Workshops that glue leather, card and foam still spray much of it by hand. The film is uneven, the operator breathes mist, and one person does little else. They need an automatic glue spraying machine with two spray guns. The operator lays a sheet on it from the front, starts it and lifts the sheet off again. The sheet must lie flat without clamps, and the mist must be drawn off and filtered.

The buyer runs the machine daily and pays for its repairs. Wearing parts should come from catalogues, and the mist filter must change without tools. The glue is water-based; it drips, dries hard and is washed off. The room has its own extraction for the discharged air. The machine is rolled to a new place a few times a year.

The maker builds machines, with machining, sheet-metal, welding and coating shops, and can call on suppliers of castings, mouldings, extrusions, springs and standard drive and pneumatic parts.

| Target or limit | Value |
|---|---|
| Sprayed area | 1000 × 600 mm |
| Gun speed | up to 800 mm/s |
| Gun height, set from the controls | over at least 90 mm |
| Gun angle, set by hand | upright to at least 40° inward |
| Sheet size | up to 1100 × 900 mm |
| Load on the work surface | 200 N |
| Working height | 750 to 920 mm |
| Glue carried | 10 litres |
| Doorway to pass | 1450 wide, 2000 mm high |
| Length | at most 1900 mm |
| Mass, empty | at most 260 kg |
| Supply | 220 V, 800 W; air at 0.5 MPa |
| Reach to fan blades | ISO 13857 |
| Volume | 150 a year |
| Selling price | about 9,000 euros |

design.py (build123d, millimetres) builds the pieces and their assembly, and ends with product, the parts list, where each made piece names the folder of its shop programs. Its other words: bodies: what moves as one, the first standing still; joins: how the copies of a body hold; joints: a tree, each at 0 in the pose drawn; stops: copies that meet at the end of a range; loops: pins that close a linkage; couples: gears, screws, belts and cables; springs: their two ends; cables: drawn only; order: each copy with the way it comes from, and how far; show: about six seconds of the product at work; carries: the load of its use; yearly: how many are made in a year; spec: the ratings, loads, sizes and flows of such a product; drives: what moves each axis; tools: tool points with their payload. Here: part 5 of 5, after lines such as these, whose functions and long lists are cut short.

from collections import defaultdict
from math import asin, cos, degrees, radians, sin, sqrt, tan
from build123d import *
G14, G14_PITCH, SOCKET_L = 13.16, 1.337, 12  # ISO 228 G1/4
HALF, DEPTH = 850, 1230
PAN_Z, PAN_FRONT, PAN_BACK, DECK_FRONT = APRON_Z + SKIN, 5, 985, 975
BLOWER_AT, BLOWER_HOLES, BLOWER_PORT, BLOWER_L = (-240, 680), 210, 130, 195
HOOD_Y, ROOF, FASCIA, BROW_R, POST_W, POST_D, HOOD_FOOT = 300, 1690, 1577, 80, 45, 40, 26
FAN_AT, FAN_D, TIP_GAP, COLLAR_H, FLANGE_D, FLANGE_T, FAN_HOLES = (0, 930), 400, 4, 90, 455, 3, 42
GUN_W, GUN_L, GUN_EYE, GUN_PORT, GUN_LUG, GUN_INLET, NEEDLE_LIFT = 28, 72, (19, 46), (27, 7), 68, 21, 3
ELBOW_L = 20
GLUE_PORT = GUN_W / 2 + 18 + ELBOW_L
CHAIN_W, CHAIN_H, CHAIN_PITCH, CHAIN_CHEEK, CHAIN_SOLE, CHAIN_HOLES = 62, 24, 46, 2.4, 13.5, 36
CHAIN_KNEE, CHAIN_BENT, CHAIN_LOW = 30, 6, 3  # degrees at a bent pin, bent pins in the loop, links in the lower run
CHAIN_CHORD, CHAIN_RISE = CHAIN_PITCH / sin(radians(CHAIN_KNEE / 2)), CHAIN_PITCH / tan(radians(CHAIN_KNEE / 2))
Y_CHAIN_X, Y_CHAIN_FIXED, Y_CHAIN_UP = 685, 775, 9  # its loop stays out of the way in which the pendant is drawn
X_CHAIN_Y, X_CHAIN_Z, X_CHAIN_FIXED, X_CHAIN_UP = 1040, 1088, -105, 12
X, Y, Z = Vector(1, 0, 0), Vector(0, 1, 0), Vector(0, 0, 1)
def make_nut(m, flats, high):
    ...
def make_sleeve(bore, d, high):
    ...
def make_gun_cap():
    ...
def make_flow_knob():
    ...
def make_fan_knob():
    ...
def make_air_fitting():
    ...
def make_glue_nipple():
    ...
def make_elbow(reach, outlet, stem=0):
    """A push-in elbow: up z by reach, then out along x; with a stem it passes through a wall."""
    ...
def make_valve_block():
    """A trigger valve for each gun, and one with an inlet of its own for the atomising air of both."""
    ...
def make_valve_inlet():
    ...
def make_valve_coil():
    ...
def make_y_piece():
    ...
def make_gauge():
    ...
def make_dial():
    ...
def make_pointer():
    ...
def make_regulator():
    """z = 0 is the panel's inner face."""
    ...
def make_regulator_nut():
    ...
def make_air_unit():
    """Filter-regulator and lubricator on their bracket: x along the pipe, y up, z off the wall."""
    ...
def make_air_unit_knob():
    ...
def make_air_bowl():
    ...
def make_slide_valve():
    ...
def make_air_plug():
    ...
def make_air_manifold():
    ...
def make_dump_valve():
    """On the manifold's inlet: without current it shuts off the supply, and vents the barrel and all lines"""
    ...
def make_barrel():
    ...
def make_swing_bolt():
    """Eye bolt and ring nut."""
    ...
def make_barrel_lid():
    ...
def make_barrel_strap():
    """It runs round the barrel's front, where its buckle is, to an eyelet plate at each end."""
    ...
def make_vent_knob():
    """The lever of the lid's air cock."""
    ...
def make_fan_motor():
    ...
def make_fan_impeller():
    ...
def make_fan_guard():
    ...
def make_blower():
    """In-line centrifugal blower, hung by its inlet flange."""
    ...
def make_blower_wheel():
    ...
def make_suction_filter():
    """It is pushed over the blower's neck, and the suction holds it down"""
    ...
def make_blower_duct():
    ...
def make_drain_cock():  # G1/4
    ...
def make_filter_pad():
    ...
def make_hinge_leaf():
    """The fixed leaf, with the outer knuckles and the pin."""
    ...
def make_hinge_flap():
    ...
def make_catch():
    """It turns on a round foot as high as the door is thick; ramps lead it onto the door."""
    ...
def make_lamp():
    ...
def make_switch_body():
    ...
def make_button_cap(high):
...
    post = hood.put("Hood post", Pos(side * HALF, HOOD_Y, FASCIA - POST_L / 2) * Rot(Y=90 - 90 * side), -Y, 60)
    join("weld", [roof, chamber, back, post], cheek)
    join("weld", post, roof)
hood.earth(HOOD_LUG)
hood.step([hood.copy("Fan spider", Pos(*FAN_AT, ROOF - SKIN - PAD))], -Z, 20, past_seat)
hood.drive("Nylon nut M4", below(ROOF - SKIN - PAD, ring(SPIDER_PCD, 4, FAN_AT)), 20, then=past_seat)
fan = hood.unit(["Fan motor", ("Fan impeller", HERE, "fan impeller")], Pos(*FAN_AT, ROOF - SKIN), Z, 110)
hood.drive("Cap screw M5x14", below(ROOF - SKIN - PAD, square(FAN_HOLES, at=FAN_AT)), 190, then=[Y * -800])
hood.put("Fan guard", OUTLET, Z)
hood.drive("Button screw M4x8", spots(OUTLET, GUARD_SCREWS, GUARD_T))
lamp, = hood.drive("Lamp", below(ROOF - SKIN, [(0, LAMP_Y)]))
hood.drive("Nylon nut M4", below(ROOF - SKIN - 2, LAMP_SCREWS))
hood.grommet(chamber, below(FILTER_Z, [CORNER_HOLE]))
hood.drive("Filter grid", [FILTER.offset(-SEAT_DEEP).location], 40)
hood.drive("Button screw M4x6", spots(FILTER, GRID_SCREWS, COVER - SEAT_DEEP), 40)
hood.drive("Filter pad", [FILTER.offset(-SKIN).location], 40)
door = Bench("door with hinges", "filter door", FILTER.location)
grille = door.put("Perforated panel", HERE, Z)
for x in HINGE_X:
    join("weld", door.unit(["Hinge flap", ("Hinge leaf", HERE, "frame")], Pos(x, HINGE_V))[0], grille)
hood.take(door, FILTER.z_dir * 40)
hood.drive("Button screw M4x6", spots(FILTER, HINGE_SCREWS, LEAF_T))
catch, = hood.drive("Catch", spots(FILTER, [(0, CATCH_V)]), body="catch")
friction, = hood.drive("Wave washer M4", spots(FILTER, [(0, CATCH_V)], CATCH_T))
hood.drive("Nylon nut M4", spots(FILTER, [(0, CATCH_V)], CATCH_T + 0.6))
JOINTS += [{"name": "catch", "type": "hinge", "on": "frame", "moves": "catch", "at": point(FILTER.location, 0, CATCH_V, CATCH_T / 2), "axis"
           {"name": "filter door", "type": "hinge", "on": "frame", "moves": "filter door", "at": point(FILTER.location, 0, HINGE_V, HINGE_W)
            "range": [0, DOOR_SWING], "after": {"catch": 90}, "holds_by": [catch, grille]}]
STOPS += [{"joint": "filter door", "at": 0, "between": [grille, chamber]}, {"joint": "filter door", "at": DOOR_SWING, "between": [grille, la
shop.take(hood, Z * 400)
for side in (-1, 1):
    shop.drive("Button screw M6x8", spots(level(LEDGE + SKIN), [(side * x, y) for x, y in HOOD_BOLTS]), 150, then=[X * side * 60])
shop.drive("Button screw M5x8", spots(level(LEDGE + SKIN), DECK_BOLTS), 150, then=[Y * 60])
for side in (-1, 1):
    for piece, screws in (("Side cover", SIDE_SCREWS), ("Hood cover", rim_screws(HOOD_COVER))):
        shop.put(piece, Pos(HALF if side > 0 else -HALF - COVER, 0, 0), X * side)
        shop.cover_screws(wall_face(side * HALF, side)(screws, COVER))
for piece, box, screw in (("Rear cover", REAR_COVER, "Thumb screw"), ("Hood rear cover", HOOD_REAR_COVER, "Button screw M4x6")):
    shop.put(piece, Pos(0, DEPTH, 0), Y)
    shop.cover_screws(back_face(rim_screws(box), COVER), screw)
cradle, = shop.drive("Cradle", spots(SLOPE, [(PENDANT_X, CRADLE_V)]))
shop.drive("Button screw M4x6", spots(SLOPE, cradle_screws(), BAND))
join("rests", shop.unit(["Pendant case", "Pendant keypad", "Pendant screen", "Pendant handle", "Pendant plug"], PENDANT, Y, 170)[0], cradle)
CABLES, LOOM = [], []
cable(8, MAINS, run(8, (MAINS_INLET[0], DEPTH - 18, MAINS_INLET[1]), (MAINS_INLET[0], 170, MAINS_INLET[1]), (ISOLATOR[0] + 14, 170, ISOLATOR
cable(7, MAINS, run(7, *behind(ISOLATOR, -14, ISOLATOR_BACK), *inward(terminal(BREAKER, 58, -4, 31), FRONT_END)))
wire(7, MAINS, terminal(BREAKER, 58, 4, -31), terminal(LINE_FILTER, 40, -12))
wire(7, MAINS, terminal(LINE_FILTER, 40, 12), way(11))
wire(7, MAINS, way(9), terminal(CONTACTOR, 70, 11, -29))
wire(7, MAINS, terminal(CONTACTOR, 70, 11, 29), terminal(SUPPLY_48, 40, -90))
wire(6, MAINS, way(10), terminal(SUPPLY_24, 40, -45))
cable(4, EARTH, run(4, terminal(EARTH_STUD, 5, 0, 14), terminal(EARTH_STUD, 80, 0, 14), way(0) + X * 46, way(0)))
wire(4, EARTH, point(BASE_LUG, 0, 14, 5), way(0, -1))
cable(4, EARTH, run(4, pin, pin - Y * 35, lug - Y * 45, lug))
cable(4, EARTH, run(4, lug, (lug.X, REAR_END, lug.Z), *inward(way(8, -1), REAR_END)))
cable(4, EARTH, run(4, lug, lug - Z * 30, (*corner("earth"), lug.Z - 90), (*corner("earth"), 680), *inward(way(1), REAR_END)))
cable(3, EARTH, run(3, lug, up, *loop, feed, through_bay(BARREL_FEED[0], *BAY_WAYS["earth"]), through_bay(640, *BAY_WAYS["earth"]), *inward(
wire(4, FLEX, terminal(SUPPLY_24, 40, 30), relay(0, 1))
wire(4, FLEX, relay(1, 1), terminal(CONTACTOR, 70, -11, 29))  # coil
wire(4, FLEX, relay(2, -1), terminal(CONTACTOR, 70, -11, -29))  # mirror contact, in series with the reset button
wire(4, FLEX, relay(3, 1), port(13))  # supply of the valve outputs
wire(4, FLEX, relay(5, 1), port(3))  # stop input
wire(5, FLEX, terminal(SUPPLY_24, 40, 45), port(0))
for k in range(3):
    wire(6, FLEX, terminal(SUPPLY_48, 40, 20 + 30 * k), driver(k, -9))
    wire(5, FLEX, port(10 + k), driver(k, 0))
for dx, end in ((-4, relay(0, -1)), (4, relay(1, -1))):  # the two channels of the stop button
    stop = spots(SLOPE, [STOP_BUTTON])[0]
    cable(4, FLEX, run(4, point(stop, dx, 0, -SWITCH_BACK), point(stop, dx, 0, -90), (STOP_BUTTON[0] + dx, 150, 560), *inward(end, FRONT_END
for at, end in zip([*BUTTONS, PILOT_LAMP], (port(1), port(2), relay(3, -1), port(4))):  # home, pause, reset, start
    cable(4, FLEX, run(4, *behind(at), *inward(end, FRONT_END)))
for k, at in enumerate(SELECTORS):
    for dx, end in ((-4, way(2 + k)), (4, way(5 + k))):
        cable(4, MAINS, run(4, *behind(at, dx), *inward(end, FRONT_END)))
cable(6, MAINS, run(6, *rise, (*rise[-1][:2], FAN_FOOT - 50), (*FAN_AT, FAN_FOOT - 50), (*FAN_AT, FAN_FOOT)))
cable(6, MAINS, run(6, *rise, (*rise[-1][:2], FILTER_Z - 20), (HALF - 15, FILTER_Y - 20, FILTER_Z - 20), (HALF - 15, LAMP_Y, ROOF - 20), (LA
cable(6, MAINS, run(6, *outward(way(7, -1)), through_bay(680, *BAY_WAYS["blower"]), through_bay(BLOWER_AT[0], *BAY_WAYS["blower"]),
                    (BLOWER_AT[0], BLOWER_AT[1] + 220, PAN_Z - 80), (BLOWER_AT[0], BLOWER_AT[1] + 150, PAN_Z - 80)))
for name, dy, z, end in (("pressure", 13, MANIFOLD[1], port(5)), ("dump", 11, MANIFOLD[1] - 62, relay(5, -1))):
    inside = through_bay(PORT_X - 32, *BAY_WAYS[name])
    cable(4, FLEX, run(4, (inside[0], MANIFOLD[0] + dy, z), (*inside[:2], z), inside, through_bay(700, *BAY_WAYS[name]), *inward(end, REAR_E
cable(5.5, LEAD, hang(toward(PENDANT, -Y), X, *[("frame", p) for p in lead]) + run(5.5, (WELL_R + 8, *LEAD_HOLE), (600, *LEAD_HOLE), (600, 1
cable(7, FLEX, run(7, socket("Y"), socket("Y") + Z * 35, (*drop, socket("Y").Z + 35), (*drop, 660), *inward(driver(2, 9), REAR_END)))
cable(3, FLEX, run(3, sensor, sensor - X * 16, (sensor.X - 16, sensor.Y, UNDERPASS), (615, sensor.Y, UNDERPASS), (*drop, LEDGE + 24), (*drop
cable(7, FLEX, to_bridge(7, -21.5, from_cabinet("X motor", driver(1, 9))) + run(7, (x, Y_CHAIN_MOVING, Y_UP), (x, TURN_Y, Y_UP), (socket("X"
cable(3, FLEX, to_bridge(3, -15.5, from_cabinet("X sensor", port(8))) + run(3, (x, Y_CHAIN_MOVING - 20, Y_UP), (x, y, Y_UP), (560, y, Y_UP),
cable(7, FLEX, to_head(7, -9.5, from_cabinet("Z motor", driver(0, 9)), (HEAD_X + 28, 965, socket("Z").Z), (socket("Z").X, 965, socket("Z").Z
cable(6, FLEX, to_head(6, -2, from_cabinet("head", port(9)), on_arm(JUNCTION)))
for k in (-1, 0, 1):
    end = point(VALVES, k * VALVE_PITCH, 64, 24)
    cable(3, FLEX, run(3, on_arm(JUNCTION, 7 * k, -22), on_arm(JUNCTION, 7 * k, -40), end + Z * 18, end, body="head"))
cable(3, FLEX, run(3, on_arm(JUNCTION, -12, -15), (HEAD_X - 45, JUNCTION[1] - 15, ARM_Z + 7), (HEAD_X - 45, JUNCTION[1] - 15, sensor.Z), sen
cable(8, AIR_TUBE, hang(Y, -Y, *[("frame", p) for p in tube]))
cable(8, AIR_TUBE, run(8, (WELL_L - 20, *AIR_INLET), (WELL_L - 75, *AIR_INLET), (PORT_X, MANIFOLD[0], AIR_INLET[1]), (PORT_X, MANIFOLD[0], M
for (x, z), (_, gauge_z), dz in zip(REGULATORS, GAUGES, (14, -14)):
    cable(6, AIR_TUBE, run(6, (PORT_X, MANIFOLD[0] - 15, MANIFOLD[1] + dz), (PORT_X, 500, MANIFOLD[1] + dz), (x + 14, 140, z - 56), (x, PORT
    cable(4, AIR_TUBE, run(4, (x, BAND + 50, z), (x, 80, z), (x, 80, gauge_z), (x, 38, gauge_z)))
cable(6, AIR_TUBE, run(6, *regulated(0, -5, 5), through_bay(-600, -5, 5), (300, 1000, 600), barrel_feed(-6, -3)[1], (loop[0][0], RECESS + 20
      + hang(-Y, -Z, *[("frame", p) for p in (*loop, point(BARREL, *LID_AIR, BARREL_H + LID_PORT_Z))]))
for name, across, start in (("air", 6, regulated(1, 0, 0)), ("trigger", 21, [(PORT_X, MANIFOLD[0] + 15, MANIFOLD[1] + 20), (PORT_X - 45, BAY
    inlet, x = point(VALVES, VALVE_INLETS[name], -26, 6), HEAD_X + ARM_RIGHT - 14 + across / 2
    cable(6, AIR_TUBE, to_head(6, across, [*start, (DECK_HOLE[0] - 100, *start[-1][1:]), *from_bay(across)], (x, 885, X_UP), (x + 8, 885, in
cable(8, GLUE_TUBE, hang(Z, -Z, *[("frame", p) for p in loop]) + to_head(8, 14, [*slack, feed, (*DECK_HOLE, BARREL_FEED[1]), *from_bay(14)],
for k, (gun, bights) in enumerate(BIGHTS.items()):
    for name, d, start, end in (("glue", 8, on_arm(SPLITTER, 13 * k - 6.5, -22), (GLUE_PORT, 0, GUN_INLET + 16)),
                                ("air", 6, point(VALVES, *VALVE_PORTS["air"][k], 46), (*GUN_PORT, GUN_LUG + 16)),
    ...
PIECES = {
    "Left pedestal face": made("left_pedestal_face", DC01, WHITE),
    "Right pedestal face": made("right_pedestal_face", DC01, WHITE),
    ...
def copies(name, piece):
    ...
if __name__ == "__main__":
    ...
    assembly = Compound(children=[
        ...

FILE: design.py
        *copies("Gun spring", make_sleeve(9, 12, 22)),  # Gun spring
        *copies("Gun cap", make_gun_cap()),  # Gun cap
        *copies("Flow knob", make_flow_knob()),  # Flow knob
        *copies("Fan knob", make_fan_knob()),  # Fan knob
        *copies("Air fitting", make_air_fitting()),  # Air fitting
        *copies("Glue nipple", make_glue_nipple()),  # Glue nipple
        *copies("Glue elbow", make_elbow(ELBOW_L, 16)),  # Glue elbow
        *copies("Valve block", make_valve_block()),  # Valve block
        *copies("Valve coil", make_valve_coil()),  # Valve coil
        *copies("Valve inlet", make_valve_inlet()),  # Valve inlet
        *copies("Glue Y piece", make_y_piece()),  # Glue Y piece
        *copies("Gauge", make_gauge()),  # Gauge
        *copies("Gauge dial", make_dial()),  # Gauge dial
        *copies("Gauge pointer", make_pointer()),  # Gauge pointer
        *copies("Regulator", make_regulator()),  # Regulator
        *copies("Regulator nut", make_regulator_nut()),  # Regulator nut
        *copies("Air unit", make_air_unit()),  # Air unit
        *copies("Air unit knob", make_air_unit_knob()),  # Air unit knob
        *copies("Air unit dial", make_dial()),  # Air unit dial
        *copies("Air bowl", make_air_bowl()),  # Air bowl
        *copies("Slide valve", make_slide_valve()),  # Slide valve
        *copies("Air plug", make_air_plug()),  # Air plug
        *copies("Bulkhead elbow", make_elbow(24, 20, 20)),  # Bulkhead elbow
        *copies("Air manifold", make_air_manifold()),  # Air manifold
        *copies("Dump valve", make_dump_valve()),  # Dump valve
        *copies("Vent knob", make_vent_knob()),  # Vent knob
        *copies("Glue barrel", make_barrel()),  # Glue barrel
        *copies("Barrel lid", make_barrel_lid()),  # Barrel lid
        *copies("Swing bolt", make_swing_bolt()),  # Swing bolt
        *copies("Barrel strap", make_barrel_strap()),  # Barrel strap
        *copies("Fan motor", make_fan_motor()),  # Fan motor
        *copies("Fan impeller", make_fan_impeller()),  # Fan impeller
        *copies("Fan guard", make_fan_guard()),  # Fan guard
        *copies("Blower", make_blower()),  # Blower
        *copies("Blower wheel", make_blower_wheel()),  # Blower wheel
        *copies("Blower duct", make_blower_duct()),  # Blower duct
        *copies("Suction filter", make_suction_filter()),  # Suction filter
        *copies("Drain socket", make_sleeve(G14, 18, SOCKET_L)),  # Drain socket
        *copies("Drain cock", make_drain_cock()),  # Drain cock
        *copies("Filter pad", make_filter_pad()),  # Filter pad
        *copies("Hinge leaf", make_hinge_leaf()),  # Hinge leaf
        *copies("Hinge flap", make_hinge_flap()),  # Hinge flap
        *copies("Catch", make_catch()),  # Catch
        *copies("Lamp", make_lamp()),  # Lamp
        *copies("Push button", make_switch_body()),  # Push button
        *copies("Button cap", make_button_cap(6)),  # Button cap
        *copies("Selector switch", make_switch_body()),  # Selector switch
        *copies("Selector knob", make_selector_knob()),  # Selector knob
        *copies("Pilot lamp", make_switch_body()),  # Pilot lamp
        *copies("Lamp lens", make_button_cap(9)),  # Lamp lens
        *copies("Stop button", make_stop_body()),  # Stop button
        *copies("Stop mushroom", make_stop_mushroom()),  # Stop mushroom
        *copies("Switch nut", make_nut(22, 26, 4)),  # Switch nut
        *copies("Isolator plate", make_isolator_plate()),  # Isolator plate
        *copies("Isolator knob", make_isolator_knob()),  # Isolator knob
        *copies("Isolator switch", make_isolator_switch()),  # Isolator switch
        *copies("Pendant case", make_pendant_case()),  # Pendant case
        *copies("Pendant keypad", make_pendant_keypad()),  # Pendant keypad
        *copies("Pendant screen", make_pendant_screen()),  # Pendant screen
        *copies("Pendant handle", make_pendant_handle()),  # Pendant handle
        *copies("Pendant plug", make_pendant_plug()),  # Pendant plug
        *copies("Driver", make_unit("Driver", 34, 102, 75)),  # Driver
        *copies("Controller", make_unit("Controller", 180, 114, 35)),  # Controller
        *copies("Drive supply", make_unit("Drive supply", 215, 115, 30)),  # Drive supply
        *copies("Control supply", make_unit("Control supply", 129, 97, 30)),  # Control supply
        *copies("Line filter", make_unit("Line filter", 50, 66, 30)),  # Line filter
        *copies("DIN rail", make_din_rail()),  # DIN rail
        *copies("Breaker", make_rail_unit(36, 82, 72, 2)),  # Breaker
        *copies("Contactor", make_rail_unit(45, 78, 84, 4)),  # Contactor
        *copies("Safety relay", make_rail_unit(45, 88, 114, 6)),  # Safety relay
        *copies("Terminal block", make_rail_unit(100, 48, 48, 12)),  # Terminal block
        *copies("Earth lug", make_earth_lug()),  # Earth lug
    ])

NOZZLE = (point(GUNS["left gun"], 0, 0, -20) + point(GUNS["right gun"], 0, 0, -20)) / 2
STRIDE = 2 * CHAIN_PITCH  # the travel in which a chain lays down one link


def rolled(axis, strides):
    """An axis so many strides from its place, with the angle at each pin of its chain."""
    upper = {"x": X_CHAIN_UP, "y": Y_CHAIN_UP}[axis]
    laid, part = divmod(strides, 1)
    lean, straight, crest = radians(CHAIN_KNEE * (part - 0.5)), (upper - laid - 2) * CHAIN_PITCH, CHAIN_LOW + CHAIN_BENT
    droop = asin((CHAIN_CHORD * cos(lean) - CHAIN_RISE) / straight)
    pose = {axis: -(laid + 0.5) * STRIDE - CHAIN_CHORD * sin(lean) - straight * (1 - cos(droop))}
    for k in range(1, crest + upper - 2):
        bent, straightened = ((k >= first) * min(1, max(0, strides + first - k)) for first in (crest, CHAIN_LOW))
        pose[f"{axis} chain link {k}"] = CHAIN_KNEE * (bent - straightened) + degrees(droop) * (k == crest + laid)
    return {joint: round(value, 3) for joint, value in pose.items()}


def travel(axis, start, end):
    """A stroke from one stride to another at 700 mm/s, in quarter strides."""
    way = 1 if end > start else -1
    return [{"move": rolled(axis, k / 4), "seconds": STRIDE / 4 / 700, "steady": True} for k in range(4 * start + way, 4 * end + way, way)]


def guns(z, lift):
    return {"move": {"z": z, "left needle": lift, "right needle": lift}, "seconds": 0.6}


SHOW = [{"move": rolled("x", 0) | rolled("y", 0) | {"z": 15}, "seconds": 0.3}, *travel("y", 0, 6), guns(-20, NEEDLE_LIFT),
        *travel("x", 0, 9), *travel("y", 6, 4), *travel("x", 9, 0), guns(15, 0), *travel("y", 4, 0), guns(0, 0)]
for k, step in enumerate(SHOW, 1):
    step["move"] |= dict.fromkeys(("fan", "blower"), round(720 * sum(past["seconds"] for past in SHOW[:k])))

product = {
    "name": "Twin-gun reciprocating glue sprayer",
    "yearly": 150,
    "pieces": PIECES,
    "bodies": dict(BODIES),
    "joins": JOINS,
    "joints": JOINTS + [{"name": "fan", "type": "hinge", "on": "frame", "moves": "fan impeller", "at": [*FAN_AT, ROOF + 40], "axis": Z},
                        {"name": "blower", "type": "hinge", "on": "frame", "moves": "blower wheel", "at": [*BLOWER_AT, PAN_Z - 100], "axis": Z}],
    "stops": STOPS,
    "couples": COUPLES,
    # 100 mm a turn gives 62.8 N for each N m at the pulley. Z drives directly, and keeps half of its 2 N m at speed. The X and Y motors
    # run at 1440 rpm behind 3:1, where 0.5 N m is left; their drivers limit them to 1 N m. Load to rotor inertia: Y 12:1, X 5:1, Z 13:1
    "drives": [{"joint": "y", "by": MOTORS["Y"], "rated": 94, "peak": 185, "speed": 800},
               {"joint": "x", "by": MOTORS["X"], "rated": 94, "peak": 185, "speed": 800},
               {"joint": "z", "by": MOTORS["Z"], "rated": 63, "peak": 125, "speed": 300},
               {"joint": "fan", "by": fan, "rated": 0.8, "peak": 1.2, "speed": 8280},
               {"joint": "blower", "by": blower, "rated": 0.2, "peak": 0.3, "speed": 15000}, *DRIVES],
    "tools": [{"on": "Gun bar-1", "at": NOZZLE, "payload_kg": 0.5}],
    "springs": SPRINGS,
    "loops": LOOPS,

    # 220 V, 4 A: inlet - (8) - isolator - C6 30 mA RCBO - line filter - terminals (7). A selector each (two 4 mm leads) switches the
    #   lamp (18 W), the hood fan (180 W) and the table's blower (100 W), which have 6 mm three-core cables from the terminals.
    # Earth: the inlet's earth pin - lug beside it - earth terminals (4 each). From there back plate, base and hood have a lug and a
    #   lead each (4), the barrel a lead (3), each cover a toothed washer.
    # 48 V, 7 A: drive supply, behind the contactor; a 6 mm pair to each of three 6 A drivers. The X, Y and Z steppers (4 A a phase,
    #   2 A from the rail) and their encoders have one 7 mm hybrid cable each: Y through the ledge, X through the Y chain, Z through both.
    # 24 V, 4 A: control supply - controller (5), which gives step, direction and enable to the drivers and reads their alarms (5).
    #   Inputs: home, pause and the lit start button (4), stop (4), pressure switch (4), Y and X home sensors (3), pendant (5.5). One 6 mm
    #   cable runs through both chains to the junction box, for the Z home sensor and three valve outputs (3 each, 0.13 A): left trigger,
    #   right trigger, atomising air.
    # Stop: control supply - safety relay; both contacts of the stop button - relay (4 each). Its three outputs feed the contactor's coil
    #   (48 V off), the valve outputs (needles and atomising air shut) and the dump valve (barrel and lines vented); its break contact is the
    #   controller's stop input, which ends the program. Releasing the button, or the return of mains, switches nothing on: the relay
    #   closes only by the reset button, in series with the contactor's mirror contact, and then homing and start are needed.
    #   There is no brake: the spring holds the 24 N of lift and payload at z = 0, and the empty lift near its top.
    # No air or glue tube enters the electrical pedestal.
    "cables": CABLES,
    "order": shop.steps,
    "show": SHOW,
    "carries": [{"on": ["Table-1"], "newtons": 200}],
    "spec": {"size": [2 * HALF, 1250, None], "grams": 200000, "volts": 220, "watts": 800,
             "flows": [{"of": "water-based glue", "bar": 3, "in": point(GUNS[f"{hand} gun"], GLUE_PORT, 0, GUN_INLET + 14), "out": point(GUNS[f"{hand} gun"], 0, 0, -19.6),
                        "open": {f"{hand} needle": NEEDLE_LIFT}, "shut": {f"{hand} needle": 0}, "bore": 0.5} for hand in ("left", "right")]},
}
